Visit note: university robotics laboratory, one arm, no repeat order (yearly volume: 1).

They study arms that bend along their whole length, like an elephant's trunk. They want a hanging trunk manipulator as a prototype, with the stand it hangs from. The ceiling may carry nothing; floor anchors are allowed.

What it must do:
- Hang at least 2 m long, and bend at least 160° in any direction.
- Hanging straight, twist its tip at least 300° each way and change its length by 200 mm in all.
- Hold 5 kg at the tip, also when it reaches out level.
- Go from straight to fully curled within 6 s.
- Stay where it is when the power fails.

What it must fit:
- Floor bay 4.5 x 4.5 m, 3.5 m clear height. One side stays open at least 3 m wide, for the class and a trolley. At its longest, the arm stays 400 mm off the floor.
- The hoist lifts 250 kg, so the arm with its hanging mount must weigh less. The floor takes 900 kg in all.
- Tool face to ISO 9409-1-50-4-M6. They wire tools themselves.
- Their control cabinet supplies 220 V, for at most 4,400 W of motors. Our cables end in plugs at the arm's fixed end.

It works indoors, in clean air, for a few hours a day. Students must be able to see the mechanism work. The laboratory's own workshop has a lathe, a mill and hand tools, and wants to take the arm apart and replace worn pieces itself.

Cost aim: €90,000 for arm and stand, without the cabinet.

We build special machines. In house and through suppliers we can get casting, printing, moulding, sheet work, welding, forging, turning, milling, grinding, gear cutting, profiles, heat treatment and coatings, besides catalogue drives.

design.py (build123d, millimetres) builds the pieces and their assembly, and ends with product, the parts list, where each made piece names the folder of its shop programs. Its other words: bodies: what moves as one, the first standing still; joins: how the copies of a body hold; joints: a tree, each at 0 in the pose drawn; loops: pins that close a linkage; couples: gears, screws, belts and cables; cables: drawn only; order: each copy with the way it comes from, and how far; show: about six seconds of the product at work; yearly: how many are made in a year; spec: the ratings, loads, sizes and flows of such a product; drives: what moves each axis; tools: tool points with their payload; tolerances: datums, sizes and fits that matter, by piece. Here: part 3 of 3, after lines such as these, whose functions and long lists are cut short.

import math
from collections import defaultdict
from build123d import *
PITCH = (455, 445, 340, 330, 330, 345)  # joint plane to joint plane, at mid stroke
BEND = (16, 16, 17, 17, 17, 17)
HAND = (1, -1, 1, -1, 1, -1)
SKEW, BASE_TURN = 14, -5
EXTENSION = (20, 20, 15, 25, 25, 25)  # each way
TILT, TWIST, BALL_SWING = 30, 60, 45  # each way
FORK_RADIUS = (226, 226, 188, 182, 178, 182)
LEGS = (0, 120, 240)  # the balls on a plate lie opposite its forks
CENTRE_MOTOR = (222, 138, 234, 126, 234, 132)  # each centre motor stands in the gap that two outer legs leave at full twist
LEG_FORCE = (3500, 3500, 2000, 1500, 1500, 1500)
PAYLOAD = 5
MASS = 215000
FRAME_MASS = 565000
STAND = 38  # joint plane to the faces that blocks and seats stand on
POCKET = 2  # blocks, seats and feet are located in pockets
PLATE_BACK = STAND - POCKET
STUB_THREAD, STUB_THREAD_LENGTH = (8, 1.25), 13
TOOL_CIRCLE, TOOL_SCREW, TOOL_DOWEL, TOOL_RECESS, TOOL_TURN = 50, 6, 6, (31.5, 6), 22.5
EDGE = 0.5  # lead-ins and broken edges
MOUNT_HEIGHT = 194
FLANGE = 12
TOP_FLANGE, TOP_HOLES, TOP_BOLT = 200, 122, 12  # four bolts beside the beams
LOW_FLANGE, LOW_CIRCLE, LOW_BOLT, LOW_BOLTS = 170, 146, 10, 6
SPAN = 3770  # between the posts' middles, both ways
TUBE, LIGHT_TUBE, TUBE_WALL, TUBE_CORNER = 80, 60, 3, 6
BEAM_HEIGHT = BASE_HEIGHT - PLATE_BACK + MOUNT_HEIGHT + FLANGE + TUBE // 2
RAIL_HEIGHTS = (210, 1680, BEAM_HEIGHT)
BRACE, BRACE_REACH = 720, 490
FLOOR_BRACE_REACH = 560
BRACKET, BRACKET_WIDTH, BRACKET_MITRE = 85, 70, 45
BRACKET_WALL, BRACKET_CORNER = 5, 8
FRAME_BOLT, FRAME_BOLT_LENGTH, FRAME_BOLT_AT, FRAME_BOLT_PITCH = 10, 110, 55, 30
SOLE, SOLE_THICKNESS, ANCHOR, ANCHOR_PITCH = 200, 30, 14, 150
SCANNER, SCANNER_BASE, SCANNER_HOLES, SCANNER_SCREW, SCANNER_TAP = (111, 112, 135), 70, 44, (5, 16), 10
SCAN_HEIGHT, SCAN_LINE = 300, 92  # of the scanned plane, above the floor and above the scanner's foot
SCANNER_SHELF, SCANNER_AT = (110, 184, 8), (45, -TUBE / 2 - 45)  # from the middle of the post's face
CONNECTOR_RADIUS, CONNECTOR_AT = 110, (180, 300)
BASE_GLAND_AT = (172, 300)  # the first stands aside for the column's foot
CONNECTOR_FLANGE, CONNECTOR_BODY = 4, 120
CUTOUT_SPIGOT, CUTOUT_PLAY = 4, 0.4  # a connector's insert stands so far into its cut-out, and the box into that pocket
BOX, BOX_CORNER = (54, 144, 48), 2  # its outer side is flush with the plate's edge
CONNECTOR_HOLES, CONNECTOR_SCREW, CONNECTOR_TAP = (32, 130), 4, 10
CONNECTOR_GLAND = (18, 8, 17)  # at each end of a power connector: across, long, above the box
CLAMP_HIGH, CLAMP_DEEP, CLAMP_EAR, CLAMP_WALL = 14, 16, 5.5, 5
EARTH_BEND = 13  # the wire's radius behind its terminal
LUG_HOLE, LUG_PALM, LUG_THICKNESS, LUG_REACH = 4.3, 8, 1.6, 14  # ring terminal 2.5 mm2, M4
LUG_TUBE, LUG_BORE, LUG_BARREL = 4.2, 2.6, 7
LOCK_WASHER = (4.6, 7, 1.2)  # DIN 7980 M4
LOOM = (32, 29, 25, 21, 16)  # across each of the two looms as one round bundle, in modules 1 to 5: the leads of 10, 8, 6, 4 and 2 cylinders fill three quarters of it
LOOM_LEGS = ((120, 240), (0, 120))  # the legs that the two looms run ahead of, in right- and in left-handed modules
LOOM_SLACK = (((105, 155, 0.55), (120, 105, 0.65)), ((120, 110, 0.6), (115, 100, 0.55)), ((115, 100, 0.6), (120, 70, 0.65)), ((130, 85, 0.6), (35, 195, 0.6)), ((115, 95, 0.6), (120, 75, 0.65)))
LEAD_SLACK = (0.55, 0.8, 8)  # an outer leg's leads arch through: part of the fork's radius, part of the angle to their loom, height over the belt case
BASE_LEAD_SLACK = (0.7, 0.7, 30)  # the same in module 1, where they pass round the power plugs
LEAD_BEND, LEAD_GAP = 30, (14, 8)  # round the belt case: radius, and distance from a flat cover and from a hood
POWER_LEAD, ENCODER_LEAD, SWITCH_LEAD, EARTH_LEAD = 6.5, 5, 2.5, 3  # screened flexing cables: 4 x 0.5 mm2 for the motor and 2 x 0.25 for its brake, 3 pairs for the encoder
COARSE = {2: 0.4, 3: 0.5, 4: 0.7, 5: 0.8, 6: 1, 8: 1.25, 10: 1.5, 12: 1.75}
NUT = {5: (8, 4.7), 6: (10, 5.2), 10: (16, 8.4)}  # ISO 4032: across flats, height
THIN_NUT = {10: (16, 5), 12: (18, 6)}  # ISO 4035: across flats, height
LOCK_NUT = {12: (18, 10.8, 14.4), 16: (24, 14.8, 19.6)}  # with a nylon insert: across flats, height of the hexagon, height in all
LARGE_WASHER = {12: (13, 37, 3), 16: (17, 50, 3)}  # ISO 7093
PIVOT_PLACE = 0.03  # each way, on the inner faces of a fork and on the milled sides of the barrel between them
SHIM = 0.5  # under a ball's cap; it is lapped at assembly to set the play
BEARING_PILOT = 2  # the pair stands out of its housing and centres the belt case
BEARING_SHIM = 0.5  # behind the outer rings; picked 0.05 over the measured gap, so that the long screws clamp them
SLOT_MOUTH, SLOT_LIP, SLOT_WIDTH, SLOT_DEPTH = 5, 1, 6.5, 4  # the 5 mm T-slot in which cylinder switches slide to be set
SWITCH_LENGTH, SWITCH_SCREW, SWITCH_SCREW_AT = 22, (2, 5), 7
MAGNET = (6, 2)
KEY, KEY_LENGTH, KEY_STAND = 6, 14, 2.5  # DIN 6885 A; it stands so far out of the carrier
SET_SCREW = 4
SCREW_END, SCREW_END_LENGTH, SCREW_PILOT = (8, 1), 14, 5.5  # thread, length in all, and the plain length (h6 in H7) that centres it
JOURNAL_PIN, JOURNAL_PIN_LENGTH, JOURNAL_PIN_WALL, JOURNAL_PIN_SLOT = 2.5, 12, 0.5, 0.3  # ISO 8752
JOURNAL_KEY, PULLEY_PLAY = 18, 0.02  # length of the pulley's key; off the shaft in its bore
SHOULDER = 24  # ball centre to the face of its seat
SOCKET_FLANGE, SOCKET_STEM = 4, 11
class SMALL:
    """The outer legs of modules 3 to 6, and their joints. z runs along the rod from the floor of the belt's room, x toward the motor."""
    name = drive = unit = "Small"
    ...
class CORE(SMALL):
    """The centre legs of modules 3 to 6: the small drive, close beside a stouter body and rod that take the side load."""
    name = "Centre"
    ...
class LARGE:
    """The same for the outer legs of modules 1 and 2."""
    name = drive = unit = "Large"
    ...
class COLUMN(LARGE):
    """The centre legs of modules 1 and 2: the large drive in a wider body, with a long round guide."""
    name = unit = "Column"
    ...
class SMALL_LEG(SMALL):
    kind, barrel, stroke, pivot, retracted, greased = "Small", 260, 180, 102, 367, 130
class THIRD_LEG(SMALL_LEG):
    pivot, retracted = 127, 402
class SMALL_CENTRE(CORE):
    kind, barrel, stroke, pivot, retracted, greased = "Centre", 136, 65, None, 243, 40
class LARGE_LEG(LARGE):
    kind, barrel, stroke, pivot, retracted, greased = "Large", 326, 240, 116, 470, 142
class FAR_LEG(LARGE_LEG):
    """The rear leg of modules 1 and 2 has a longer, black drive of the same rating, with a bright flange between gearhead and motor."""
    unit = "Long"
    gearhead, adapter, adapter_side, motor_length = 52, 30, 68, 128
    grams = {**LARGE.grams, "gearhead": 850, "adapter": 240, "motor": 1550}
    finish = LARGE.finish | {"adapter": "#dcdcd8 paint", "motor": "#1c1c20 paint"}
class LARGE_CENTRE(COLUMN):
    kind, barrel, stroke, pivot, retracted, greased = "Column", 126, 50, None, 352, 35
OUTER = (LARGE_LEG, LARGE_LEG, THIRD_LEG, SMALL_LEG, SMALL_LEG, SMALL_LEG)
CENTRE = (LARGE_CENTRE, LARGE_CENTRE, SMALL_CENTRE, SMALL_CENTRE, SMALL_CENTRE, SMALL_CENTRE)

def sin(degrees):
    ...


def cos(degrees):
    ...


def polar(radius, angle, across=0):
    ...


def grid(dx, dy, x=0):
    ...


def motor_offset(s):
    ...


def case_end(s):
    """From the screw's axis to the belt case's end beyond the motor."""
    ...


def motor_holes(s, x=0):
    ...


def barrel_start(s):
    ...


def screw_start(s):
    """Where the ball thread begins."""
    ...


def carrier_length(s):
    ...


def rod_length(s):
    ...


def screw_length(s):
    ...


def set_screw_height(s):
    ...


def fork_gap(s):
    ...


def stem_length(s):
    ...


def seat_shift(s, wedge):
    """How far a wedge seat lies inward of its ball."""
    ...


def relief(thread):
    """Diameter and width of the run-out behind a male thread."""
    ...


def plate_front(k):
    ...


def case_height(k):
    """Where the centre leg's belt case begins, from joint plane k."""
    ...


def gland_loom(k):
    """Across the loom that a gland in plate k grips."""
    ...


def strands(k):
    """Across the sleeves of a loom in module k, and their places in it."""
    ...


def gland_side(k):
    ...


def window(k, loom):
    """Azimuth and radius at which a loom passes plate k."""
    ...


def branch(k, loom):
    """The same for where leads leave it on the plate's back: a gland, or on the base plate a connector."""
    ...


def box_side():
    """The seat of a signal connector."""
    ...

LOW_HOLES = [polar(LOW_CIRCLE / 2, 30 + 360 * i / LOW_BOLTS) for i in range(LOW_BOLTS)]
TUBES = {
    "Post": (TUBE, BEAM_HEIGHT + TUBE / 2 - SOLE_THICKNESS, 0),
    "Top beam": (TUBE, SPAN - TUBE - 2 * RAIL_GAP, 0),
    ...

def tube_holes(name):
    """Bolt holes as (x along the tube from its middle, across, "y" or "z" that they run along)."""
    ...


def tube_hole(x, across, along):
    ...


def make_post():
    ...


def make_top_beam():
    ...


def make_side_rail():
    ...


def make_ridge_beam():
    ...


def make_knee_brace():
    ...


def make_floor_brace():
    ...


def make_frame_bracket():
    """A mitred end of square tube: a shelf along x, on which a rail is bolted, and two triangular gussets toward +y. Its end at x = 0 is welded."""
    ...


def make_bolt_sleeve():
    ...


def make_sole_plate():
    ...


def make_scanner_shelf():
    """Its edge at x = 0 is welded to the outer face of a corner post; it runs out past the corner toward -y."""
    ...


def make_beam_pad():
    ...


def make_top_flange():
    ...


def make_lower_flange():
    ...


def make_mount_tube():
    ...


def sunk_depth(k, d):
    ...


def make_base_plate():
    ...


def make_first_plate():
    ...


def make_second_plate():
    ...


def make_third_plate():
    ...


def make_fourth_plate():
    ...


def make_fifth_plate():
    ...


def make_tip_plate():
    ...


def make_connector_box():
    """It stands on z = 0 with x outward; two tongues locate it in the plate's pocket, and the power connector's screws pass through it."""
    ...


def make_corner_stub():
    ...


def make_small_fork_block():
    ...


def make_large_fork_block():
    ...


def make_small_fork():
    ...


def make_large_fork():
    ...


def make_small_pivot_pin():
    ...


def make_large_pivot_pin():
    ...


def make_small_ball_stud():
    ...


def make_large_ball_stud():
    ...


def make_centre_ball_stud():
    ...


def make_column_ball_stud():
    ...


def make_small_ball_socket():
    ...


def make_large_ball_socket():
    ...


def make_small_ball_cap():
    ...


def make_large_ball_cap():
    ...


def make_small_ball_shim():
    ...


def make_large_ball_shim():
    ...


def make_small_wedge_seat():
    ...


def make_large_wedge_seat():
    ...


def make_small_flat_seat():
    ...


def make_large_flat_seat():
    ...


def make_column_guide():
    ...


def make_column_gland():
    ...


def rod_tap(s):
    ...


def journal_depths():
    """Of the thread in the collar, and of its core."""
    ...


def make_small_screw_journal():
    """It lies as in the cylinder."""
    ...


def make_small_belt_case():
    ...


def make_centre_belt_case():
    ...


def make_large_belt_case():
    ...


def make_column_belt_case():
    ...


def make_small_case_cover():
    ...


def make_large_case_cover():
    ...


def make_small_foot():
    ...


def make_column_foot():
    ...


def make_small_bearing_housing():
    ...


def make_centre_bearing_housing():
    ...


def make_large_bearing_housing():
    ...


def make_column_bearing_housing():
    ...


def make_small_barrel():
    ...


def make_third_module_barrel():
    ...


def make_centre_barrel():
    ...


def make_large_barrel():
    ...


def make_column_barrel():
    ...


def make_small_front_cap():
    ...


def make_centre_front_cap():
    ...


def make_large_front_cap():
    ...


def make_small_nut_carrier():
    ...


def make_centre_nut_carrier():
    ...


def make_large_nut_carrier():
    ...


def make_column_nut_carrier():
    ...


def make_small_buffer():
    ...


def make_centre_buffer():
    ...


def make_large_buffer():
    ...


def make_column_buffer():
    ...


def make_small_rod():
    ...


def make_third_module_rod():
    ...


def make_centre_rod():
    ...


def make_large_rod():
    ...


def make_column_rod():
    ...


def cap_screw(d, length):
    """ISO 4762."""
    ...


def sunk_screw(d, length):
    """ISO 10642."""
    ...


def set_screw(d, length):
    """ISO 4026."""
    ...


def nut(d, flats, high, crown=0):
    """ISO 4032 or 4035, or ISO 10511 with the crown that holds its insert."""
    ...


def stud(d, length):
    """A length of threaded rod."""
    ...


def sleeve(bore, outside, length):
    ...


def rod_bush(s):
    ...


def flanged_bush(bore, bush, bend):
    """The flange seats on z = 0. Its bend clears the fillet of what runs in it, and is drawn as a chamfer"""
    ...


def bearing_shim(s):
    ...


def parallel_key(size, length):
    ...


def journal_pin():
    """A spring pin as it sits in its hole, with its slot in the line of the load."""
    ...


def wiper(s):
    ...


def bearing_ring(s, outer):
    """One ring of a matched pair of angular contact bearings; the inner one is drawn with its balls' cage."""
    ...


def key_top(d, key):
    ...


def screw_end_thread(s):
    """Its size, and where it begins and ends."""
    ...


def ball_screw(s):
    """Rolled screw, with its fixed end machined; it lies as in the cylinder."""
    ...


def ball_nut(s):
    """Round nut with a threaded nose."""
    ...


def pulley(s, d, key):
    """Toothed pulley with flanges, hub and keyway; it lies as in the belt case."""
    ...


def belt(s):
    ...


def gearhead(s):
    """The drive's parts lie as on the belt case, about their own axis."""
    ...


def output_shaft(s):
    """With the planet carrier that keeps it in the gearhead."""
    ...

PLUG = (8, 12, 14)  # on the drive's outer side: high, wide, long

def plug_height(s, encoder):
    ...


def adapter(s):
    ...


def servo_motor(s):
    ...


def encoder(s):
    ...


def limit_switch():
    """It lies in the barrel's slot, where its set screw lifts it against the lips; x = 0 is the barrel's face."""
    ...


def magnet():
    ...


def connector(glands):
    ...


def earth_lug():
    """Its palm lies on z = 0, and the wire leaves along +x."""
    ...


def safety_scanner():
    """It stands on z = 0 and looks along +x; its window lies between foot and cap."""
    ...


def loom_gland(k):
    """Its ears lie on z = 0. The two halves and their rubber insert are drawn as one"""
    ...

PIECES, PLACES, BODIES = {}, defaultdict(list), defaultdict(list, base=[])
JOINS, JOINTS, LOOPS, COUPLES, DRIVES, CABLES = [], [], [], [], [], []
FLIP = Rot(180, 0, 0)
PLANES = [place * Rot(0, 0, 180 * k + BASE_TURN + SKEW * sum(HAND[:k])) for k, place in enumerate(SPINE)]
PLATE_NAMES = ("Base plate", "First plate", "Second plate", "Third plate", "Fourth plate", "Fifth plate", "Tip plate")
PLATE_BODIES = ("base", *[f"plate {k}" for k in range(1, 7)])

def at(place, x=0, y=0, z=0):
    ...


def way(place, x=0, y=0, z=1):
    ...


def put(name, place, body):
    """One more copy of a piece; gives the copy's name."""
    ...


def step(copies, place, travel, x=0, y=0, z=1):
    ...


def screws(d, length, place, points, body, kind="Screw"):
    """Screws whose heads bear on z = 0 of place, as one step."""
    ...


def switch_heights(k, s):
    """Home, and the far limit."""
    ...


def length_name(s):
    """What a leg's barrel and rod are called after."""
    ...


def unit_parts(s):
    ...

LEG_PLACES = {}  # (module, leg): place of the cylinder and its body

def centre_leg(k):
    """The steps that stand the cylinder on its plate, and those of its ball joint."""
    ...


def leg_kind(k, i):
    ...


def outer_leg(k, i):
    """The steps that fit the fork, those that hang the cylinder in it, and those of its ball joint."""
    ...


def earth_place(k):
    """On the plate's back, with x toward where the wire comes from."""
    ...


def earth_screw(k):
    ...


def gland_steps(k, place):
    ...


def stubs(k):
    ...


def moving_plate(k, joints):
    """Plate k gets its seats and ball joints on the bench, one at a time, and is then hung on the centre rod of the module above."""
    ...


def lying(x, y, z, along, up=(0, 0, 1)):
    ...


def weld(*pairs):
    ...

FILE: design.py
def bracket(corner, shelf, cheeks):
    """A bracket in a corner, with its shelf and its cheeks along two directions, and the steps that bolt a tube to it."""
    place = lying(*corner, shelf, Vector(shelf).cross(Vector(cheeks)))
    heads, holes = place * Pos(FRAME_BOLT_AT, -TUBE, 0) * Rot(90, 0, 0), [(0, way * FRAME_BOLT_PITCH / 2) for way in (1, -1)]
    under = heads * Pos(0, 0, -TUBE - BRACKET_WALL) * FLIP
    nuts = [put(f"Hexagon nut M{FRAME_BOLT}", under * Pos(*hole, 0), "base") for hole in holes]
    return put("Frame bracket", place, "base"), place, [screws(FRAME_BOLT, FRAME_BOLT_LENGTH, heads, holes, "base"), step(nuts, under, BRACKET_WIDTH)]


def rail(name, place, steps):
    """A tube with its sleeves, welded aside; the beam over the arm gets its pad there too."""
    tube, built = put(name, place, "base"), []
    for hole in tube_holes(name):
        copy = put("Bolt sleeve", place * tube_hole(*hole), "base")
        built.append(step(copy, place * tube_hole(*hole), TUBE + 10))
        weld((copy, tube))
    if name == "Top beam" and place.position.Y == 0:
        pad = put("Beam pad", place * Pos(0, 0, -TUBE / 2 - FLANGE), "base")
        built.append(step(pad, place, 20, z=-1))
        weld((pad, tube))
    steps.append({"group": tube, "steps": [{"put": [tube]}, *built]})
    return tube


def frame():
    """Seven posts with brackets, rails bolted between them, and the beam that the arm hangs from."""
    half, world, steps, bolts, posts, rails = SPAN / 2, Location(), [], defaultdict(list), {}, {}
    for x, y in [(x, y) for x in (-half, half) for y in (-half, 0, half)] + [(0, half)]:
        sole, post = put("Sole plate", Pos(x, y, 0), "base"), put("Post", lying(x, y, SOLE_THICKNESS + TUBES["Post"][1] / 2, (0, 0, 1), (0, 1, 0)), "base")
        posts[x, y], built = post, [{"put": [sole]}, step(post, world, 20)]
        weld((post, sole))
        for z in RAIL_HEIGHTS:
            ways = [(0, v, 0) for v in (1, -1) if x and v * y < half] + [(v, 0, 0) for v in (1, -1) if v * x < half and (y == half or z == BEAM_HEIGHT)]
            for to in ways:
                copy, _, bolt = bracket((x + to[0] * TUBE / 2, y + to[1] * TUBE / 2, z - TUBE / 2), to, (0, 0, -1))
                built.append(step(copy, world, 20, *to))
                bolts[z] += bolt
                weld((copy, post))
        steps += [{"group": post, "steps": built}, step(f"@{post}", world, 20)]
    for z in RAIL_HEIGHTS:
        level = {(0, y): rail("Top beam", Pos(0, y, z), steps) for y in (-half, 0) if z == BEAM_HEIGHT}
        level |= {(x, half): rail("Side rail", Pos(x, half, z), steps) for x in (-half / 2, half / 2)}
        level |= {(x, y): rail("Side rail", lying(x, y, z, (0, 1, 0)), steps) for x in (-half, half) for y in (-half / 2, half / 2)}
        rails[z] = level
        steps += [step(f"@{copy}", world, 120, *((x / half, 0, 0) if abs(x) == half else (0, 1, 0))) for (x, y), copy in level.items()] + bolts[z]
    beam, low = rails[BEAM_HEIGHT][0, 0], rails[RAIL_HEIGHTS[0]]

    ridge = put("Ridge beam", lying(0, -half / 2, BEAM_HEIGHT, (0, 1, 0)), "base")
    ears = [bracket((side * TUBE / 2, y, BEAM_HEIGHT), (side, 0, 0), (0, to, 0)) for side in (1, -1) for y, to in ((-TUBE / 2, -1), (TUBE / 2 - half, 1))]
    weld(*[(copy, ridge) for copy, _, _ in ears])
    steps += [{"group": "ridge", "steps": [{"put": [ridge]}, *[step(copy, place, 20, 1, 0, 0) for copy, place, _ in ears]]}, step("@ridge", world, 100), *[each for _, _, bolt in ears for each in bolt]]

    for side in (1, -1):
        knee = put("Knee brace", lying(side * (half - BRACE_REACH / 2), -(TUBE + LIGHT_TUBE) / 2, BEAM_HEIGHT - BRACE_REACH / 2 - TUBE / 4, (side, 0, -1), (0, 1, 0)), "base")
        inside = half - TUBE / 2 - FLOOR_BRACE_REACH / 2
        floor = put("Floor brace", lying(side * inside, inside, RAIL_HEIGHTS[0], (1, -side, 0)), "base")
        weld((knee, beam), (knee, posts[side * half, 0]), (floor, low[side * half / 2, half]), (floor, low[side * half, half / 2]))
        steps += [step(knee, world, 300, -side, -1, 0), step(floor, world, 100)]

        shelf_place = Rot(0, 0, 90 - 90 * side) * Pos(half + TUBE / 2, -half, SCAN_HEIGHT - SCAN_LINE - SCANNER_SHELF[2])
        seat = shelf_place * Pos(*SCANNER_AT, SCANNER_SHELF[2]) * Rot(0, 0, -45)
        shelf, scanner = put("Scanner shelf", shelf_place, "base"), put("Safety scanner", seat, "base")
        weld((shelf, posts[side * half, -side * half]))
        steps += [step(shelf, shelf_place, 40, 1, 0, 0), step(scanner, seat, 40),
                  screws(*SCANNER_SCREW, seat * Pos(0, 0, -SCANNER_SHELF[2]) * FLIP, grid(SCANNER_HOLES, SCANNER_HOLES), "base")]
    return steps


def box_place(loom):
    return PLANES[0] * Rot(0, 0, CONNECTOR_AT[loom]) * Pos(CONNECTOR_RADIUS, 0, PLATE_BACK) * FLIP


def connector_steps(loom):
    place = box_place(loom)
    steps = [step(put("Connector box", place, "base"), place, 40)]
    for name, seat, length in (("Loom connector", place * Pos(0, 0, BOX[2]), BOX[2] + 12), ("Signal connector", place * Location(box_side()), 10)):
        steps += [step(put(name, seat, "base"), seat, 40), screws(CONNECTOR_SCREW, length, seat * Pos(0, 0, CONNECTOR_FLANGE), grid(*CONNECTOR_HOLES), "base")]
    return steps


def mount():
    low, under_top = PLANES[0] * Pos(0, 0, PLATE_BACK) * FLIP, Pos(0, 0, BEAM_HEIGHT - TUBE / 2 - 2 * FLANGE) * FLIP
    lower, tube, top = put("Lower flange", low, "base"), put("Mount tube", low * Pos(0, 0, FLANGE), "base"), put("Top flange", low * Pos(0, 0, MOUNT_HEIGHT - FLANGE) * Rot(0, 0, BASE_TURN), "base")
    weld((tube, lower), (tube, top))
    steps = [{"put": [lower]}, step(tube, low, 20), step(top, low, 20), step(put("Base plate", PLANES[0] * Pos(0, 0, PLATE_BACK), "base"), PLANES[0], 40),
             screws(LOW_BOLT, 25, PLANES[0] * Pos(0, 0, plate_front(0) - sunk_depth(0, LOW_BOLT)), LOW_HOLES, "base")]
    for loom, gland in enumerate(BASE_GLAND_AT):
        steps += connector_steps(loom)
        steps += gland_steps(0, PLANES[0] * Rot(0, 0, gland) * Pos(CONNECTOR_RADIUS, 0, plate_front(0)) * Rot(0, 0, 90))
    bolts = [{"put": [put(f"Screw M{TOP_BOLT}x25", under_top * Pos(x, y, 0), "base")], "path": [[0, 0, -40], [2 * x, -2 * y, 0]]} for x, y in grid(TOP_HOLES, TOP_HOLES)]
    return [{"group": "mount", "steps": steps + earth_screw(0) + stubs(0)}, step("@mount", PLANES[0], 40), *bolts]


ORDER = frame() + mount()

for k in range(6):
    fits, hangs, joints = zip(*[outer_leg(k, i) for i in range(3)])
    stand, centre_joint = centre_leg(k)
    ORDER += sum(fits, []) + stand + moving_plate(k + 1, [centre_joint, *joints]) + sum(hangs, [])


# ---------------------------------------------------------------- cables
# Supply, all from the cabinet through the four connectors on the base plate:
#   220 V three-phase, through a 20 A breaker, a residual current device, a filter and the contactor, to 24 servo drives, which guard their motors against overload:
#     2.6 A rated and 7.8 A peak to each 400 W motor, 1.6 and 4.8 A to each 200 W, 1.1 and 3.3 A to each 100 W, on 0.5 mm2 cores in the power lead
#   24 V, fused at 10 A, with a quick 2 A fuse to each module: its 4 spring brakes of 0.3 A, each on its drive's brake output, on 0.25 mm2 cores in the power lead
#   24 V, with a quick 0.25 A fuse to each module: its 8 limit switches of 10 mA, on the motion cards' home and limit inputs, on 0.14 mm2 cores in the switch leads
#   5 V, 0.1 A from each drive to its absolute encoder, and the drive's 3.6 V battery that keeps its count of turns, in the encoder lead
#   Earth: a core in each power lead to its motor, and through the gearhead's bare seat to its cylinder; a wire to each plate's own screw; from the base plate through bare threads to the frame
#   The stop button on the cabinet drops the contactor and the brake supply.
#   So does either safety scanner, and only a reset button lets the arm start again; each scanner's own 24 V cable, to a plug beside the mount, is left out
# Each of a loom's twelve cylinders has 8 contacts of the power connector (U, V, W, earth, 2 for the brake, 2 that feed both its switches)
#   and 8 of the signal connector (6 for the encoder, 1 for each switch's output); pins in the one and sockets in the other keep the plugs from being swapped
# Every lead runs unbroken from a connector to its plug, inside one of two sleeved looms. Each sleeve is drawn from gland to gland and each lead from the gland where it leaves its loom
# A cylinder's two switch leads are drawn as one, and the ties that hold them and the M8 plug on each switch's tail are left out
def point(body, place, where, toward):
    return [body, at(place, *where), way(place, *toward)]


def cable(d, *through, finish="black rubber"):
    CABLES.append({"d": d, "finish": finish, "through": list(through)})


def underside(k):
    """Of the connector boxes or glands in plate k."""
    return PLATE_BACK + CLAMP_DEEP * (k > 0)


def way_out(k):
    """Where a loom is free of plate k and its gland."""
    return plate_front(k) + 3 + (0 if k else CLAMP_DEEP + CLAMP_HIGH - POCKET)


def loom_run(k, loom):
    """From its gland in plate k, through its bight, to its gland in the next plate."""
    (a, r), (b, q), body, below = window(k, loom), window(k + 1, loom), PLATE_BODIES[k], PLATE_BODIES[k + 1]
    upper, lower = PLANES[k] * Rot(0, 0, a) * Pos(r, 0, 0), PLANES[k + 1] * Rot(0, 0, b) * Pos(q, 0, 0)
    (ahead, radius, part), (d, places), chord = LOOM_SLACK[k][loom], strands(k), (lower.position - upper.position).normalized()
    middle = at(PLANES[k], *polar(radius, LOOM_LEGS[k % 2][loom] + HAND[k] * ahead), part * PITCH[k])
    bight = Location(Plane(middle, (Vector(way(upper, 0, 1, 0)) + Vector(way(lower, 0, 1, 0))).cross(chord), chord))
    stations = (body, upper, underside(k)), (body, upper, way_out(k)), (body, bight, 0), (below, lower, PLATE_BACK - CLAMP_HIGH), (below, lower, underside(k + 1))
    for x, y in places:
        cable(d, *[point(on, place, (x, y, z), (0, 0, 1)) for on, place, z in stations])


def loom_tails(loom):
    """In the box, the cores of the two inner sleeves fan out to the power connector and those of the outer two to the signal connector; a sleeve's cores are drawn as one"""
    (azimuth, radius), box = window(0, loom), box_place(loom)
    gland, aside = PLANES[0] * Rot(0, 0, azimuth) * Pos(radius, 0, 0), radius * sin(CONNECTOR_AT[loom] - azimuth)
    for x, y in strands(0)[1]:
        d, seat, row = (POWER_LEAD, box * Pos(0, 0, BOX[2]), x) if x < 0 else (SWITCH_LEAD, box * Location(box_side()), x / 2)
        cable(d, point("base", gland, (x, y, underside(0)), (0, 0, -1)), point("base", seat, (row, aside - y, -CUTOUT_SPIGOT), (0, 0, 1)))


def earth_wire(k):
    (azimuth, radius), body = branch(k, 0), PLATE_BODIES[k]
    if k:
        start = point(body, PLANES[k], (*polar(radius + LOOM[k - 1] / 2 - 2, azimuth), PLATE_BACK - CLAMP_HIGH), (*polar(0, azimuth, HAND[k]), -3))
    else:
        start = point(body, PLANES[k], (*polar(radius, azimuth, -CONNECTOR_BODY / 2 - CONNECTOR_GLAND[1]), PLATE_BACK - BOX[2] - CONNECTOR_GLAND[2] + 5), (*polar(0, azimuth, -1), 0))
    cable(EARTH_LEAD, start, point(body, earth_place(k), (LUG_REACH + EARTH_BEND, 0, LUG_TUBE / 2 + EARTH_BEND), (0, 0, -1)),
          point(body, earth_place(k), (LUG_REACH, 0, LUG_TUBE / 2), (-1, 0, 0)), finish="green rubber")


def outer_leads(k, i):
    """Power, encoder and switch leads arch from the nearer loom over the fork and the belt case."""
    s, (place, body), base = leg_kind(k, i), LEG_PLACES[k, i], PLATE_BODIES[k]
    azimuth, radius = min((branch(k, loom) for loom in (0, 1)), key=lambda w: (abs((w[0] - LEGS[i] + 180) % 360 - 180), (w[0] - LEGS[i]) % 360))
    turn = (azimuth - LEGS[i] + 180) % 360 - 180
    leg, h, x = PLANES[k] * Rot(0, 0, LEGS[i]), s.side / 2, motor_offset(s)
    side = math.copysign(1, turn)
    for d, y, signal in ((POWER_LEAD, -PLUG[1] / 2, False), (ENCODER_LEAD, PLUG[1] / 2, True), (SWITCH_LEAD, side * 14, None)):
        row = 0 if signal is None else y
        if k:
            rise = [point(base, leg, (*polar(radius + row, turn, side * (4 - LOOM[k - 1] / 2)), PLATE_BACK - CLAMP_HIGH), (*polar(0, turn, -side), -3))]
        else:
            rise = [point(base, leg, (*polar(radius + row, turn, -side * (CONNECTOR_BODY / 2 + CONNECTOR_GLAND[1])), PLATE_BACK - BOX[2] - CONNECTOR_GLAND[2]), (*polar(0, turn, -side), -1.5))]
        radius_part, turn_part, beyond = LEAD_SLACK if k else BASE_LEAD_SLACK
        rise.append(point(base, leg, (*polar(radius_part * FORK_RADIUS[k] + 2 * row, turn_part * turn), -s.pivot - beyond), (*polar(1, turn_part * turn - side * 50), -1.5)))
        if signal is None:
            home, far = switch_heights(k, s)
            face, slot = h + SLOT_LIP + 0.5, s.slots[-1]
            cable(d, *rise, point(body, place, (-h, side * (h + 8), s.case + 12), (1, 0, 0)), point(body, place, (h, side * (h + 8), s.case + 12), (1, 0, 0)),
                  point(body, place, (h + 14, slot, home - 30), (0, -side * 0.3, 1)), point(body, place, (face, slot, home - 4), (-1, 0, 1)))
            cable(d, point(body, place, (face, slot, home + SWITCH_LENGTH / 2), (0, 0, 1)), point(body, place, (face, slot, far - SWITCH_LENGTH / 2), (0, 0, 1)))
            continue
        gap = LEAD_GAP[bool(s.hood)]
        out, top, end = x + s.motor / 2 + PLUG[0] / 2, -s.cover - gap, case_end(s) + gap
        cable(d, *rise, point(body, place, (-h + 12, y, top), (1, 0, 0)), point(body, place, (end - LEAD_BEND, y, top), (1, 0, 0)),
              point(body, place, (end, y, top + LEAD_BEND), (0, 0, 1)), point(body, place, (out, y, plug_height(s, signal) - PLUG[2] / 2), (0, 0, 1)))


def centre_leads(k):
    """They leave the loom on the switches' side, under the plate, and run round the belt case to the drive's plugs."""
    s, (place, body) = CENTRE[k], LEG_PLACES[k, None]
    azimuth, radius = min((window(k, loom) for loom in (0, 1)), key=lambda w: sin(w[0] - CENTRE_MOTOR[k]))
    (x, y), out = polar(radius, azimuth - CENTRE_MOTOR[k]), motor_offset(s) + s.motor / 2 + PLUG[0] / 2
    heights = underside(k) - case_height(k), way_out(k) - case_height(k)
    for d, row, signal in ((POWER_LEAD, -PLUG[1] / 2, False), (ENCODER_LEAD, PLUG[1] / 2, True)):
        corner = point(body, place, (out + 3 + row / 2, -s.motor / 2 - 8, s.case + 24 - 1.5 * row), (0.2, 1, 1))
        passing = [point(body, place, (out, row, plug_height(s, False)), (0, 0, 1))] * signal
        cable(d, *[point(body, place, (x + 0.6 * row, y, z), (0, 0, 1)) for z in heights], corner, *passing, point(body, place, (out, row, plug_height(s, signal) - PLUG[2] / 2), (0, 0, 1)))
    (home, far), rib = switch_heights(k, s), -s.side / 2 - SLOT_LIP - 0.5
    cable(SWITCH_LEAD, *[point(body, place, (x, y - 6, z), (0, 0, 1)) for z in heights], point(body, place, (0, rib, home - SWITCH_LENGTH / 2), (0, 0, 1)))
    cable(SWITCH_LEAD, point(body, place, (0, rib, home + SWITCH_LENGTH / 2), (0, 0, 1)), point(body, place, (0, rib, far - SWITCH_LENGTH / 2), (0, 0, 1)))


for k in range(5):
    loom_run(k, 0)
    loom_run(k, 1)
for k in range(6):
    earth_wire(k)
    centre_leads(k)
    for i in range(3):
        outer_leads(k, i)
loom_tails(0)
loom_tails(1)


# ---------------------------------------------------------------- the show
def pose(bends, skews=(SKEW, SKEW), sideways=0, extension=0):
    move = {}
    for k in range(6):
        move |= {f"module {k + 1}.lean": BEND[k] - bends[k], f"module {k + 1}.tilt": sideways,
                 f"module {k + 1}.turn": HAND[k] * (skews[k % 2] - SKEW), f"extension {k + 1}": extension * EXTENSION[k]}
    return move


SHOW = [{"move": pose([TILT] * 6), "seconds": 1},
        {"move": pose((28, 30, 20, -18, -30, -30)), "seconds": 1.4},
        {"move": pose([0] * 6, (SKEW + TWIST, SKEW), extension=1), "seconds": 1.2},
        {"move": pose([0] * 6, (SKEW, SKEW + TWIST)), "seconds": 0.8},
        {"move": pose([-8] * 6, (2 * SKEW, 2 * SKEW), sideways=-14, extension=-0.5), "seconds": 1},
        {"move": pose(BEND), "seconds": 1.2}]


# ---------------------------------------------------------------- what each piece is
def thread(male, size, start, end, x=0, y=0):
    d, pitch = size if isinstance(size, tuple) else (size, COARSE[size])
    return {"male": male, "d": d, "pitch": pitch, "from": [x, y, start], "to": [x, y, end]}


def made(name, material, finish, *threads):
    PIECES[name] = {"folder": name.lower().replace(" ", "_"), "material": material, "finish": finish, **({"threads": list(threads)} if threads else {})}


def bought(name, what, material, finish, grams, *threads, **more):
    PIECES[name] = {"bought": what, "material": material, "finish": finish, "grams": grams, **({"threads": list(threads)} if threads else {}), **more}


ALUMINIUM, PROFILE_ALLOY, PLATE_ALLOY = "aluminium 6061-T6", "aluminium 6063-T6", "aluminium 7075-T6"
STEEL, C45, TOUGH, BRONZE = "mild steel S235", "steel C45", "alloy steel 42CrMo4", "phosphor bronze"
COMPOSITE = "mild steel strip with sintered bronze and PTFE lining"

for name in ("Top flange", "Mount tube", "Lower flange", "Base plate"):
    made(name, STEEL, "#8f8e89 paint")
for name in (*TUBES, "Frame bracket", "Bolt sleeve", "Sole plate", "Beam pad", "Scanner shelf"):
    made(name, STEEL, "#e4e4e0 paint")
for name in PLATE_NAMES[1:]:
    made(name, PLATE_ALLOY, "#aaa8a0 anodised")
made("Column guide", ALUMINIUM, "#857a5c anodised", thread(False, COLUMN.gland_thread, COLUMN.cap + COLUMN.guide_length - COLUMN.gland_thread_length, COLUMN.cap + COLUMN.guide_length))
made("Column gland", ALUMINIUM, "#222226 anodised", thread(True, COLUMN.gland_thread, -COLUMN.gland_thread_length, -relief(COLUMN.gland_thread)[1]))
made("Corner stub", "free-cutting steel 11SMnPb30", "blackened steel", thread(True, STUB_THREAD, -STUB_THREAD_LENGTH, -relief(STUB_THREAD)[1]))
bought("Limit switch", "magnetic cylinder switch for a 5 mm T-slot, 24 V 100 mA, 0.3 m tail with M8 plug", "PA6-GF30", "black plastic", 3,
       thread(False, SWITCH_SCREW[0], 0, 0) | {"from": [SLOT_LIP + 0.5, 0, SWITCH_SCREW_AT], "to": [0.3 - SLOT_DEPTH, 0, SWITCH_SCREW_AT]})
PIECES["Magnet"] = {"bought": f"MAGNET {MAGNET[0]}x{MAGNET[1]}"}
bought("Guide key", f"parallel key DIN6885 A {KEY} x {KEY} x {KEY_LENGTH}, steel C45", C45, "steel", 3.6)
bought("Loom connector", "power inlet: heavy-duty bulkhead connector, size 24 B, with a coded crimp insert of 108 pins and two cable glands, power contacts 250 V 10 A", "aluminium A380", "#77797a paint", 420)
bought("Signal connector", "heavy-duty bulkhead connector, size 24 B, with a coded crimp insert of 108 sockets, contacts 250 V 10 A", "aluminium A380", "#77797a paint", 360)
bought("Earth lug", "bare ring terminal 2.5 mm2, M4", "copper, tinned", "tin", 1.2)
bought("Safety scanner", "safety laser scanner, type 3, 275 degrees, protective field to 5.5 m, resolution 70 mm, 24 V, with four M5 threads in its foot", "aluminium A380", "#e0b010 paint", 1200,
       *[thread(False, SCANNER_SCREW[0], 0, SCANNER_TAP, x, y) for x, y in grid(SCANNER_HOLES, SCANNER_HOLES)])
bought("Lock washer", "spring lock washer M4, DIN 7980, square section, 4.1 x 7 x 1.2", "zinc steel", "zinc steel", 0.2)
for k in range(6):
    bought(f"Loom gland {gland_loom(k)}" if k else "Base gland", f"split EMC cable gland with cord grip, insert for {len(strands(max(k - 1, 0))[1])} x {strands(max(k - 1, 0))[0]}, cut-out {gland_side(k)} x {gland_side(k)}", "zinc", "black paint", 5 * gland_loom(k))

for s in (SMALL, LARGE):
    n, step_z = s.name, -s.fork_throat - s.fork_back - stem_length(s)
    made(f"{n} fork block", C45, "zinc steel")
    made(f"{n} fork", TOUGH, "blackened steel", thread(True, s.stem_thread, step_z - s.stem_thread_length, step_z - relief(s.stem_thread)[1]))
    made(f"{n} pivot pin", "case-hardening steel 16MnCr5", "steel")
    made(f"{n} ball cap", BRONZE, "#1e1e20 paint", thread(False, s.socket_thread, s.socket_top + 2 * s.socket_thread[1], SHOULDER - SOCKET_FLANGE - SHIM))
    made(f"{n} ball shim", "spring steel", "steel")
    made(f"{n} ball socket", BRONZE, "bronze", thread(True, s.socket_thread, s.socket_top + 0.2, SHOULDER - SOCKET_FLANGE - relief(s.socket_thread)[1]),
         thread(True, s.socket_stem, SHOULDER + relief(s.socket_stem)[1], SHOULDER + SOCKET_STEM))
    for kind, wedge in (("wedge", s.wedge), ("flat", 0)):
        ends = [[seat_shift(s, wedge) - d * sin(wedge), 0, STAND - d * cos(wedge)] for d in (SHOULDER, SHOULDER + SOCKET_STEM + 1)]
        made(f"{n} {kind} seat", C45, "blackened steel", thread(False, s.socket_stem, 0, 0) | {"from": ends[0], "to": ends[1]})
    made(f"{n} case cover", ALUMINIUM, s.finish["case"])
    pair = f"matched pair of angular contact ball bearings {s.bearing_type} DB, sealed, {s.journal} x {s.bearing} x {s.bearing_pair}"
    bought(f"{n} bearing inner rings", pair, "bearing steel", "steel", 18 if s is SMALL else 34)
    bought(f"{n} bearing outer rings", pair, "bearing steel", "steel", 20 if s is SMALL else 38)
    bought(f"{n} bearing shim", f"shim ring {s.shim_bore} x {s.bearing} x {BEARING_SHIM}, steel, DIN 988", "steel DC01", "steel", 1 if s is SMALL else 1.7)
    size = s.stem_thread[0]
    bought(f"{n} stem washer", f"large washer ISO7093 M{size}, {LARGE_WASHER[size][1]} x {LARGE_WASHER[size][2]}, zinc steel", "zinc steel", "zinc steel", 22 if s is SMALL else 41)
    for use, bore, bush, grams in (("stem", s.stem, s.stem_bush, 15 if s is SMALL else 32), ("pivot", s.pin, s.pin_bush, 3 if s is SMALL else 5)):
        bought(f"{n} {use} bush", f"flanged composite bush {bore} x {bush[0]} x {bush[1]}, flange {bush[2]}", COMPOSITE, "tin-plated steel", grams)

for name, s, bore, key, grams in (("Small pulley", SMALL, SMALL.shaft, SMALL.shaft_key, 18), ("Large screw pulley", LARGE, LARGE.drive_end, LARGE.drive_key, 40), ("Large motor pulley", LARGE, LARGE.shaft, LARGE.shaft_key, 34)):
    bought(name, f"timing pulley {s.tooth}GT, {s.tooth} mm pitch, {s.teeth} teeth, {s.belt_width} mm belt, bore {bore}, keyway", "aluminium 6061", "aluminium", grams,
           thread(False, SET_SCREW, 0, 0) | {"from": [key_top(bore, key), 0, set_screw_height(s)], "to": [s.hub / 2, 0, set_screw_height(s)]})

for s, bush_grams, wiper_grams in ((SMALL, 6, 1.5), (CORE, 15, 2), (LARGE, 30, 3)):
    made(f"{s.name} front cap", ALUMINIUM, s.finish["cap"])
    bought(f"{s.name} rod bush", f"wrapped composite bush {s.rod} x {s.rod_bush[0]} x {s.rod_bush[1]}", COMPOSITE, "tin-plated steel", bush_grams)
    bought(f"{s.name} wiper", f"rod wiper {s.rod} x {s.wiper[0]} x {s.wiper[1]}, NBR in a steel case", "rubber NBR", "black rubber", wiper_grams)

for s in (SMALL, CORE, LARGE, COLUMN):
    made(f"{s.name} ball stud", TOUGH, "steel", thread(True, s.stud_thread, -s.stud_length - s.stud_thread_length, -s.stud_length - relief(s.stud_thread)[1]))
    bought(f"{s.name} belt", f"timing belt {s.tooth}GT, {s.tooth} mm pitch, {s.belt_width} wide, endless, {s.belt_teeth * s.tooth} long, {s.belt_teeth} teeth", "rubber", "black rubber", round(s.belt_teeth * s.tooth ** 2 * 0.011), flexible=True)
    made(f"{s.name} belt case", ALUMINIUM, s.finish["case"])
    made(f"{s.name} bearing housing", ALUMINIUM, s.finish["housing"])
    made(f"{s.name} nut carrier", BRONZE, "bronze", thread(False, s.nut_thread, s.nut_length, carrier_length(s)))
    made(f"{s.name} buffer", "rubber NBR", "black rubber")

for s in (CORE, COLUMN):
    made(f"{s.unit} foot", ALUMINIUM, s.finish["case"])

for s in (SMALL, LARGE, FAR_LEG, COLUMN):
    unit = f"geared AC servo motor 220 V {s.watts} W, 3000 rpm, planetary gearbox {s.gearing}:1{' on an adapter flange' * bool(s.adapter)}, 24 V spring brake, 17-bit multi-turn absolute encoder"
    for part in (*unit_parts(s), "output shaft"):
        material, finish = {"encoder": ("PBT-GF30", "black plastic"), "output shaft": (C45, "steel")}.get(part) or ("steel and aluminium", s.finish[part])
        flange_threads = [thread(False, s.motor_screw, s.case, s.case + s.motor_flange, x, y) for x, y in motor_holes(s) if part == "gearhead"]
        bought(f"{s.unit} {part}", unit, material, finish, s.grams[part], *flange_threads)

for s in (SMALL_LEG, THIRD_LEG, SMALL_CENTRE, LARGE_LEG, LARGE_CENTRE):
    made(f"{length_name(s)} barrel", PROFILE_ALLOY, s.finish["barrel"])
    made(f"{length_name(s)} rod", C45, "chrome", thread(True, s.nut_thread, 0, s.nose - relief(s.nut_thread)[1]), thread(False, s.stud_thread, rod_length(s) - rod_tap(s), rod_length(s)))
    unit = f"ball screw and nut {s.screw} x {s.lead}, round nut with M{s.nut_thread[0]} nose, thread {screw_length(s)} long, {s.screw_kn} kN"
    bought(f"{s.kind} ball screw", unit, "bearing steel", "bright steel", round((screw_length(s) + (10 if s.journal_collar else 28)) * s.screw ** 2 * 0.0057),
           thread(True, (s.screw, s.lead), screw_start(s), screw_start(s) + screw_length(s)), thread(True, *screw_end_thread(s)))
    bought(f"{s.kind} ball nut", unit, "bearing steel", "grey steel", s.nut_grams,
           thread(False, (s.screw, s.lead), 0, s.nut_length + s.nose), thread(True, s.nut_thread, s.nut_length, s.nut_length + s.nose))

made("Small screw journal", TOUGH, "steel", thread(True, (SMALL.journal, 1), SMALL.pulley_top, SMALL.case - BEARING_PILOT),
     thread(False, SCREW_END, screw_start(SMALL) - journal_depths()[0], screw_start(SMALL) - SCREW_PILOT - SCREW_END[1]))
bought("Journal key", f"parallel key DIN6885 A {SMALL.drive_key} x {SMALL.drive_key} x {JOURNAL_KEY}, steel C45", C45, "steel", 0.55)
bought("Journal pin", f"slotted spring pin ISO 8752 {JOURNAL_PIN} x {JOURNAL_PIN_LENGTH}, heavy duty, 4.38 kN", "spring steel", "oiled spring steel", 0.27, flexible=True)
made("Connector box", ALUMINIUM, "#3c3c3e anodised")

STANDARDS = {"Screw": "ISO4762", "Sunk screw": "ISO10642", "Set screw": "ISO4026", "Stud": "ROD", "Hexagon nut": "ISO4032", "Nut": "ISO4035", "Lock nut": "ISO10511"}  # cap screws are 12.9; all screws are set with threadlocker
for name in PLACES:
    kind, _, size = name.rpartition(" ")
    if kind in STANDARDS:
        PIECES[name] = {"bought": f"{STANDARDS[kind]} {size}", "finish": "blackened steel"}


def pivot_faces(width, z):
    """The two faces of a barrel or a fork that set the pivot's end play."""
    return {"features": [{"at": [0, side * width / 2, z], "place": PIVOT_PLACE} for side in (1, -1)]}


TOLERANCES = {f"{length_name(s)} barrel": pivot_faces(s.side, s.pivot - barrel_start(s) - s.pin) for s in (SMALL_LEG, THIRD_LEG, LARGE_LEG)}
TOLERANCES |= {f"{s.name} fork": pivot_faces(fork_gap(s), -s.pin) for s in (SMALL, LARGE)}


def copies(name, piece):
    return [place * piece for place in PLACES[name]]


if __name__ == "__main__":
    assembly = Compound(children=[
        *copies("Top flange", make_top_flange()),  # Top flange
        *copies("Mount tube", make_mount_tube()),  # Mount tube
        *copies("Lower flange", make_lower_flange()),  # Lower flange
        *copies("Base plate", make_base_plate()),  # Base plate
        *copies("Post", make_post()),  # Post
        *copies("Top beam", make_top_beam()),  # Top beam
        *copies("Side rail", make_side_rail()),  # Side rail
        *copies("Ridge beam", make_ridge_beam()),  # Ridge beam
        *copies("Knee brace", make_knee_brace()),  # Knee brace
        *copies("Floor brace", make_floor_brace()),  # Floor brace
        *copies("Frame bracket", make_frame_bracket()),  # Frame bracket
        *copies("Bolt sleeve", make_bolt_sleeve()),  # Bolt sleeve
        *copies("Sole plate", make_sole_plate()),  # Sole plate
        *copies("Beam pad", make_beam_pad()),  # Beam pad
        *copies("Scanner shelf", make_scanner_shelf()),  # Scanner shelf
        *copies("First plate", make_first_plate()),  # First plate
        *copies("Second plate", make_second_plate()),  # Second plate
        *copies("Third plate", make_third_plate()),  # Third plate
        *copies("Fourth plate", make_fourth_plate()),  # Fourth plate
        *copies("Fifth plate", make_fifth_plate()),  # Fifth plate
        *copies("Tip plate", make_tip_plate()),  # Tip plate
        *copies("Column guide", make_column_guide()),  # Column guide
        *copies("Column gland", make_column_gland()),  # Column gland
        *copies("Corner stub", make_corner_stub()),  # Corner stub
        *copies("Small fork block", make_small_fork_block()),  # Small fork block
        *copies("Small fork", make_small_fork()),  # Small fork
        *copies("Small pivot pin", make_small_pivot_pin()),  # Small pivot pin
        *copies("Small ball cap", make_small_ball_cap()),  # Small ball cap
        *copies("Small ball shim", make_small_ball_shim()),  # Small ball shim
        *copies("Small ball socket", make_small_ball_socket()),  # Small ball socket
        *copies("Small wedge seat", make_small_wedge_seat()),  # Small wedge seat
        *copies("Small flat seat", make_small_flat_seat()),  # Small flat seat
        *copies("Small case cover", make_small_case_cover()),  # Small case cover
        *copies("Large fork block", make_large_fork_block()),  # Large fork block
        *copies("Large fork", make_large_fork()),  # Large fork
        *copies("Large pivot pin", make_large_pivot_pin()),  # Large pivot pin
        *copies("Large ball cap", make_large_ball_cap()),  # Large ball cap
        *copies("Large ball shim", make_large_ball_shim()),  # Large ball shim
        *copies("Large ball socket", make_large_ball_socket()),  # Large ball socket
        *copies("Large wedge seat", make_large_wedge_seat()),  # Large wedge seat
        *copies("Large flat seat", make_large_flat_seat()),  # Large flat seat
        *copies("Large case cover", make_large_case_cover()),  # Large case cover
        *copies("Small front cap", make_small_front_cap()),  # Small front cap
        *copies("Centre front cap", make_centre_front_cap()),  # Centre front cap
        *copies("Large front cap", make_large_front_cap()),  # Large front cap
        *copies("Small ball stud", make_small_ball_stud()),  # Small ball stud
        *copies("Small belt case", make_small_belt_case()),  # Small belt case
        *copies("Small bearing housing", make_small_bearing_housing()),  # Small bearing housing
        *copies("Small nut carrier", make_small_nut_carrier()),  # Small nut carrier
        *copies("Small buffer", make_small_buffer()),  # Small buffer
        *copies("Centre ball stud", make_centre_ball_stud()),  # Centre ball stud
        *copies("Centre belt case", make_centre_belt_case()),  # Centre belt case
        *copies("Centre bearing housing", make_centre_bearing_housing()),  # Centre bearing housing
        *copies("Centre nut carrier", make_centre_nut_carrier()),  # Centre nut carrier
        *copies("Centre buffer", make_centre_buffer()),  # Centre buffer
        *copies("Large ball stud", make_large_ball_stud()),  # Large ball stud
        *copies("Large belt case", make_large_belt_case()),  # Large belt case
        *copies("Large bearing housing", make_large_bearing_housing()),  # Large bearing housing
        *copies("Large nut carrier", make_large_nut_carrier()),  # Large nut carrier
        *copies("Large buffer", make_large_buffer()),  # Large buffer
        *copies("Column ball stud", make_column_ball_stud()),  # Column ball stud
        *copies("Column belt case", make_column_belt_case()),  # Column belt case
        *copies("Column bearing housing", make_column_bearing_housing()),  # Column bearing housing
        *copies("Column nut carrier", make_column_nut_carrier()),  # Column nut carrier
        *copies("Column buffer", make_column_buffer()),  # Column buffer
        *copies("Small foot", make_small_foot()),  # Small foot
        *copies("Column foot", make_column_foot()),  # Column foot
        *copies("Small barrel", make_small_barrel()),  # Small barrel
        *copies("Small rod", make_small_rod()),  # Small rod
        *copies("Third module barrel", make_third_module_barrel()),  # Third module barrel
        *copies("Third module rod", make_third_module_rod()),  # Third module rod
        *copies("Centre barrel", make_centre_barrel()),  # Centre barrel
        *copies("Centre rod", make_centre_rod()),  # Centre rod
        *copies("Large barrel", make_large_barrel()),  # Large barrel
        *copies("Large rod", make_large_rod()),  # Large rod
        *copies("Column barrel", make_column_barrel()),  # Column barrel
        *copies("Column rod", make_column_rod()),  # Column rod
        *copies("Small screw journal", make_small_screw_journal()),  # Small screw journal
        *copies("Connector box", make_connector_box()),  # Connector box
        *copies("Limit switch", limit_switch()),  # Limit switch
        *copies("Magnet", magnet()),  # Magnet
        *copies("Guide key", parallel_key(KEY, KEY_LENGTH)),  # Guide key
        *copies("Journal key", parallel_key(SMALL.drive_key, JOURNAL_KEY)),  # Journal key
        *copies("Journal pin", journal_pin()),  # Journal pin
        *copies("Loom connector", connector(glands=True)),  # Loom connector
        *copies("Signal connector", connector(glands=False)),  # Signal connector
        *copies("Earth lug", earth_lug()),  # Earth lug
        *copies("Lock washer", sleeve(*LOCK_WASHER)),  # Lock washer
        *copies("Safety scanner", safety_scanner()),  # Safety scanner
        *copies("Base gland", loom_gland(0)),  # Base gland
        *copies("Loom gland 32", loom_gland(1)),  # Loom gland 32
        *copies("Loom gland 29", loom_gland(2)),  # Loom gland 29
        *copies("Loom gland 25", loom_gland(3)),  # Loom gland 25
        *copies("Loom gland 21", loom_gland(4)),  # Loom gland 21
        *copies("Loom gland 16", loom_gland(5)),  # Loom gland 16
        *copies("Small bearing inner rings", bearing_ring(SMALL, outer=False)),  # Small bearing inner rings
        *copies("Small bearing outer rings", bearing_ring(SMALL, outer=True)),  # Small bearing outer rings
        *copies("Small bearing shim", bearing_shim(SMALL)),  # Small bearing shim
        *copies("Small stem washer", sleeve(*LARGE_WASHER[SMALL.stem_thread[0]])),  # Small stem washer
        *copies("Small stem bush", flanged_bush(SMALL.stem, SMALL.stem_bush, SMALL.stem_fillet)),  # Small stem bush
        *copies("Small pivot bush", flanged_bush(SMALL.pin, SMALL.pin_bush, EDGE)),  # Small pivot bush
        *copies("Large bearing inner rings", bearing_ring(LARGE, outer=False)),  # Large bearing inner rings
        *copies("Large bearing outer rings", bearing_ring(LARGE, outer=True)),  # Large bearing outer rings
        *copies("Large bearing shim", bearing_shim(LARGE)),  # Large bearing shim
        *copies("Large stem washer", sleeve(*LARGE_WASHER[LARGE.stem_thread[0]])),  # Large stem washer
        *copies("Large stem bush", flanged_bush(LARGE.stem, LARGE.stem_bush, LARGE.stem_fillet)),  # Large stem bush
        *copies("Large pivot bush", flanged_bush(LARGE.pin, LARGE.pin_bush, EDGE)),  # Large pivot bush
        *copies("Small pulley", pulley(SMALL, SMALL.shaft, SMALL.shaft_key)),  # Small pulley
        *copies("Large screw pulley", pulley(LARGE, LARGE.drive_end, LARGE.drive_key)),  # Large screw pulley
        *copies("Large motor pulley", pulley(LARGE, LARGE.shaft, LARGE.shaft_key)),  # Large motor pulley
        *copies("Small rod bush", rod_bush(SMALL)),  # Small rod bush
        *copies("Small wiper", wiper(SMALL)),  # Small wiper
        *copies("Centre rod bush", rod_bush(CORE)),  # Centre rod bush
        *copies("Centre wiper", wiper(CORE)),  # Centre wiper
        *copies("Large rod bush", rod_bush(LARGE)),  # Large rod bush
        *copies("Large wiper", wiper(LARGE)),  # Large wiper
        *copies("Small belt", belt(SMALL)),  # Small belt
        *copies("Centre belt", belt(CORE)),  # Centre belt
        *copies("Large belt", belt(LARGE)),  # Large belt
        *copies("Column belt", belt(COLUMN)),  # Column belt
        *copies("Small gearhead", gearhead(SMALL)),  # Small gearhead
        *copies("Small motor", servo_motor(SMALL)),  # Small motor
        *copies("Small encoder", encoder(SMALL)),  # Small encoder
        *copies("Small output shaft", output_shaft(SMALL)),  # Small output shaft
        *copies("Large gearhead", gearhead(LARGE)),  # Large gearhead
        *copies("Large motor", servo_motor(LARGE)),  # Large motor
        *copies("Large encoder", encoder(LARGE)),  # Large encoder
        *copies("Large output shaft", output_shaft(LARGE)),  # Large output shaft
        *copies("Long gearhead", gearhead(FAR_LEG)),  # Long gearhead
        *copies("Long adapter", adapter(FAR_LEG)),  # Long adapter
        *copies("Long motor", servo_motor(FAR_LEG)),  # Long motor
        *copies("Long encoder", encoder(FAR_LEG)),  # Long encoder
        *copies("Long output shaft", output_shaft(FAR_LEG)),  # Long output shaft
        *copies("Column gearhead", gearhead(COLUMN)),  # Column gearhead
        *copies("Column motor", servo_motor(COLUMN)),  # Column motor
        *copies("Column encoder", encoder(COLUMN)),  # Column encoder
        *copies("Column output shaft", output_shaft(COLUMN)),  # Column output shaft
        *copies("Small ball screw", ball_screw(SMALL_LEG)),  # Small ball screw

        *copies("Small ball nut", ball_nut(SMALL_LEG)),  # Small ball nut
        *copies("Centre ball screw", ball_screw(SMALL_CENTRE)),  # Centre ball screw
        *copies("Centre ball nut", ball_nut(SMALL_CENTRE)),  # Centre ball nut
        *copies("Large ball screw", ball_screw(LARGE_LEG)),  # Large ball screw
        *copies("Large ball nut", ball_nut(LARGE_LEG)),  # Large ball nut
        *copies("Column ball screw", ball_screw(LARGE_CENTRE)),  # Column ball screw
        *copies("Column ball nut", ball_nut(LARGE_CENTRE)),  # Column ball nut
        *copies("Set screw M2x5", set_screw(2, 5)),  # Set screw M2x5
        *copies("Screw M3x5", cap_screw(3, 5)),  # Screw M3x5
        *copies("Screw M3x16", cap_screw(3, 16)),  # Screw M3x16
        *copies("Sunk screw M3x20", sunk_screw(3, 20)),  # Sunk screw M3x20
        *copies("Set screw M4x4", set_screw(4, 4)),  # Set screw M4x4
        *copies("Screw M4x10", cap_screw(4, 10)),  # Screw M4x10
        *copies("Set screw M4x10", set_screw(4, 10)),  # Set screw M4x10
        *copies("Screw M4x12", cap_screw(4, 12)),  # Screw M4x12
        *copies("Set screw M4x16", set_screw(4, 16)),  # Set screw M4x16
        *copies("Sunk screw M4x16", sunk_screw(4, 16)),  # Sunk screw M4x16
        *copies("Screw M4x16", cap_screw(4, 16)),  # Screw M4x16
        *copies("Sunk screw M4x25", sunk_screw(4, 25)),  # Sunk screw M4x25
        *copies("Screw M4x45", cap_screw(4, 45)),  # Screw M4x45
        *copies("Screw M4x60", cap_screw(4, 60)),  # Screw M4x60
        *copies("Hexagon nut M5", nut(5, *NUT[5])),  # Hexagon nut M5
        *copies("Screw M5x16", cap_screw(5, 16)),  # Screw M5x16
        *copies("Screw M5x20", cap_screw(5, 20)),  # Screw M5x20
        *copies("Stud M5x45", stud(5, 45)),  # Stud M5x45
        *copies("Hexagon nut M6", nut(6, *NUT[6])),  # Hexagon nut M6
        *copies("Screw M6x20", cap_screw(6, 20)),  # Screw M6x20
        *copies("Screw M6x25", cap_screw(6, 25)),  # Screw M6x25
        *copies("Screw M6x35", cap_screw(6, 35)),  # Screw M6x35
        *copies("Stud M6x55", stud(6, 55)),  # Stud M6x55
        *copies("Screw M6x85", cap_screw(6, 85)),  # Screw M6x85
        *copies("Screw M6x90", cap_screw(6, 90)),  # Screw M6x90
        *copies("Screw M8x25", cap_screw(8, 25)),  # Screw M8x25
        *copies("Screw M8x35", cap_screw(8, 35)),  # Screw M8x35
        *copies("Hexagon nut M10", nut(10, *NUT[10])),  # Hexagon nut M10
        *copies("Nut M10x1", nut(10, *THIN_NUT[10])),  # Nut M10x1
        *copies("Screw M10x25", cap_screw(10, 25)),  # Screw M10x25
        *copies("Screw M10x110", cap_screw(10, 110)),  # Screw M10x110
        *copies("Nut M12x1", nut(12, *THIN_NUT[12])),  # Nut M12x1
        *copies("Lock nut M12x1.25", nut(12, *LOCK_NUT[12])),  # Lock nut M12x1.25
        *copies("Screw M12x25", cap_screw(12, 25)),  # Screw M12x25
        *copies("Lock nut M16x1.5", nut(16, *LOCK_NUT[16])),  # Lock nut M16x1.5
    ])

product = {
    "name": "Hyper-redundant trunk manipulator",
    "yearly": 1,
    "pieces": {name: PIECES[name] for name in PLACES if PLACES[name]},
    "bodies": dict(BODIES),
    "joins": JOINS,
    "joints": JOINTS,
    "loops": LOOPS,
    "couples": COUPLES,
    "drives": DRIVES,
    "tools": [{"on": f"{PLATE_NAMES[6]}-1", "at": at(PLANES[6], z=plate_front(6)), "payload_kg": PAYLOAD}],
    "cables": CABLES,
    "order": ORDER,
    "show": SHOW,
    "tolerances": TOLERANCES,
    "spec": {"grams": MASS + FRAME_MASS, "volts": 220, "watts": sum(3 * outer.watts + centre.watts for outer, centre in zip(OUTER, CENTRE)),
             "mates": [[f"{PLATE_NAMES[6]}-1", f"PCD {TOOL_CIRCLE}"]],
             "loads": [{"joint": f"leg {k + 1}a", "newtons": LEG_FORCE[k]} for k in range(6)]},
}
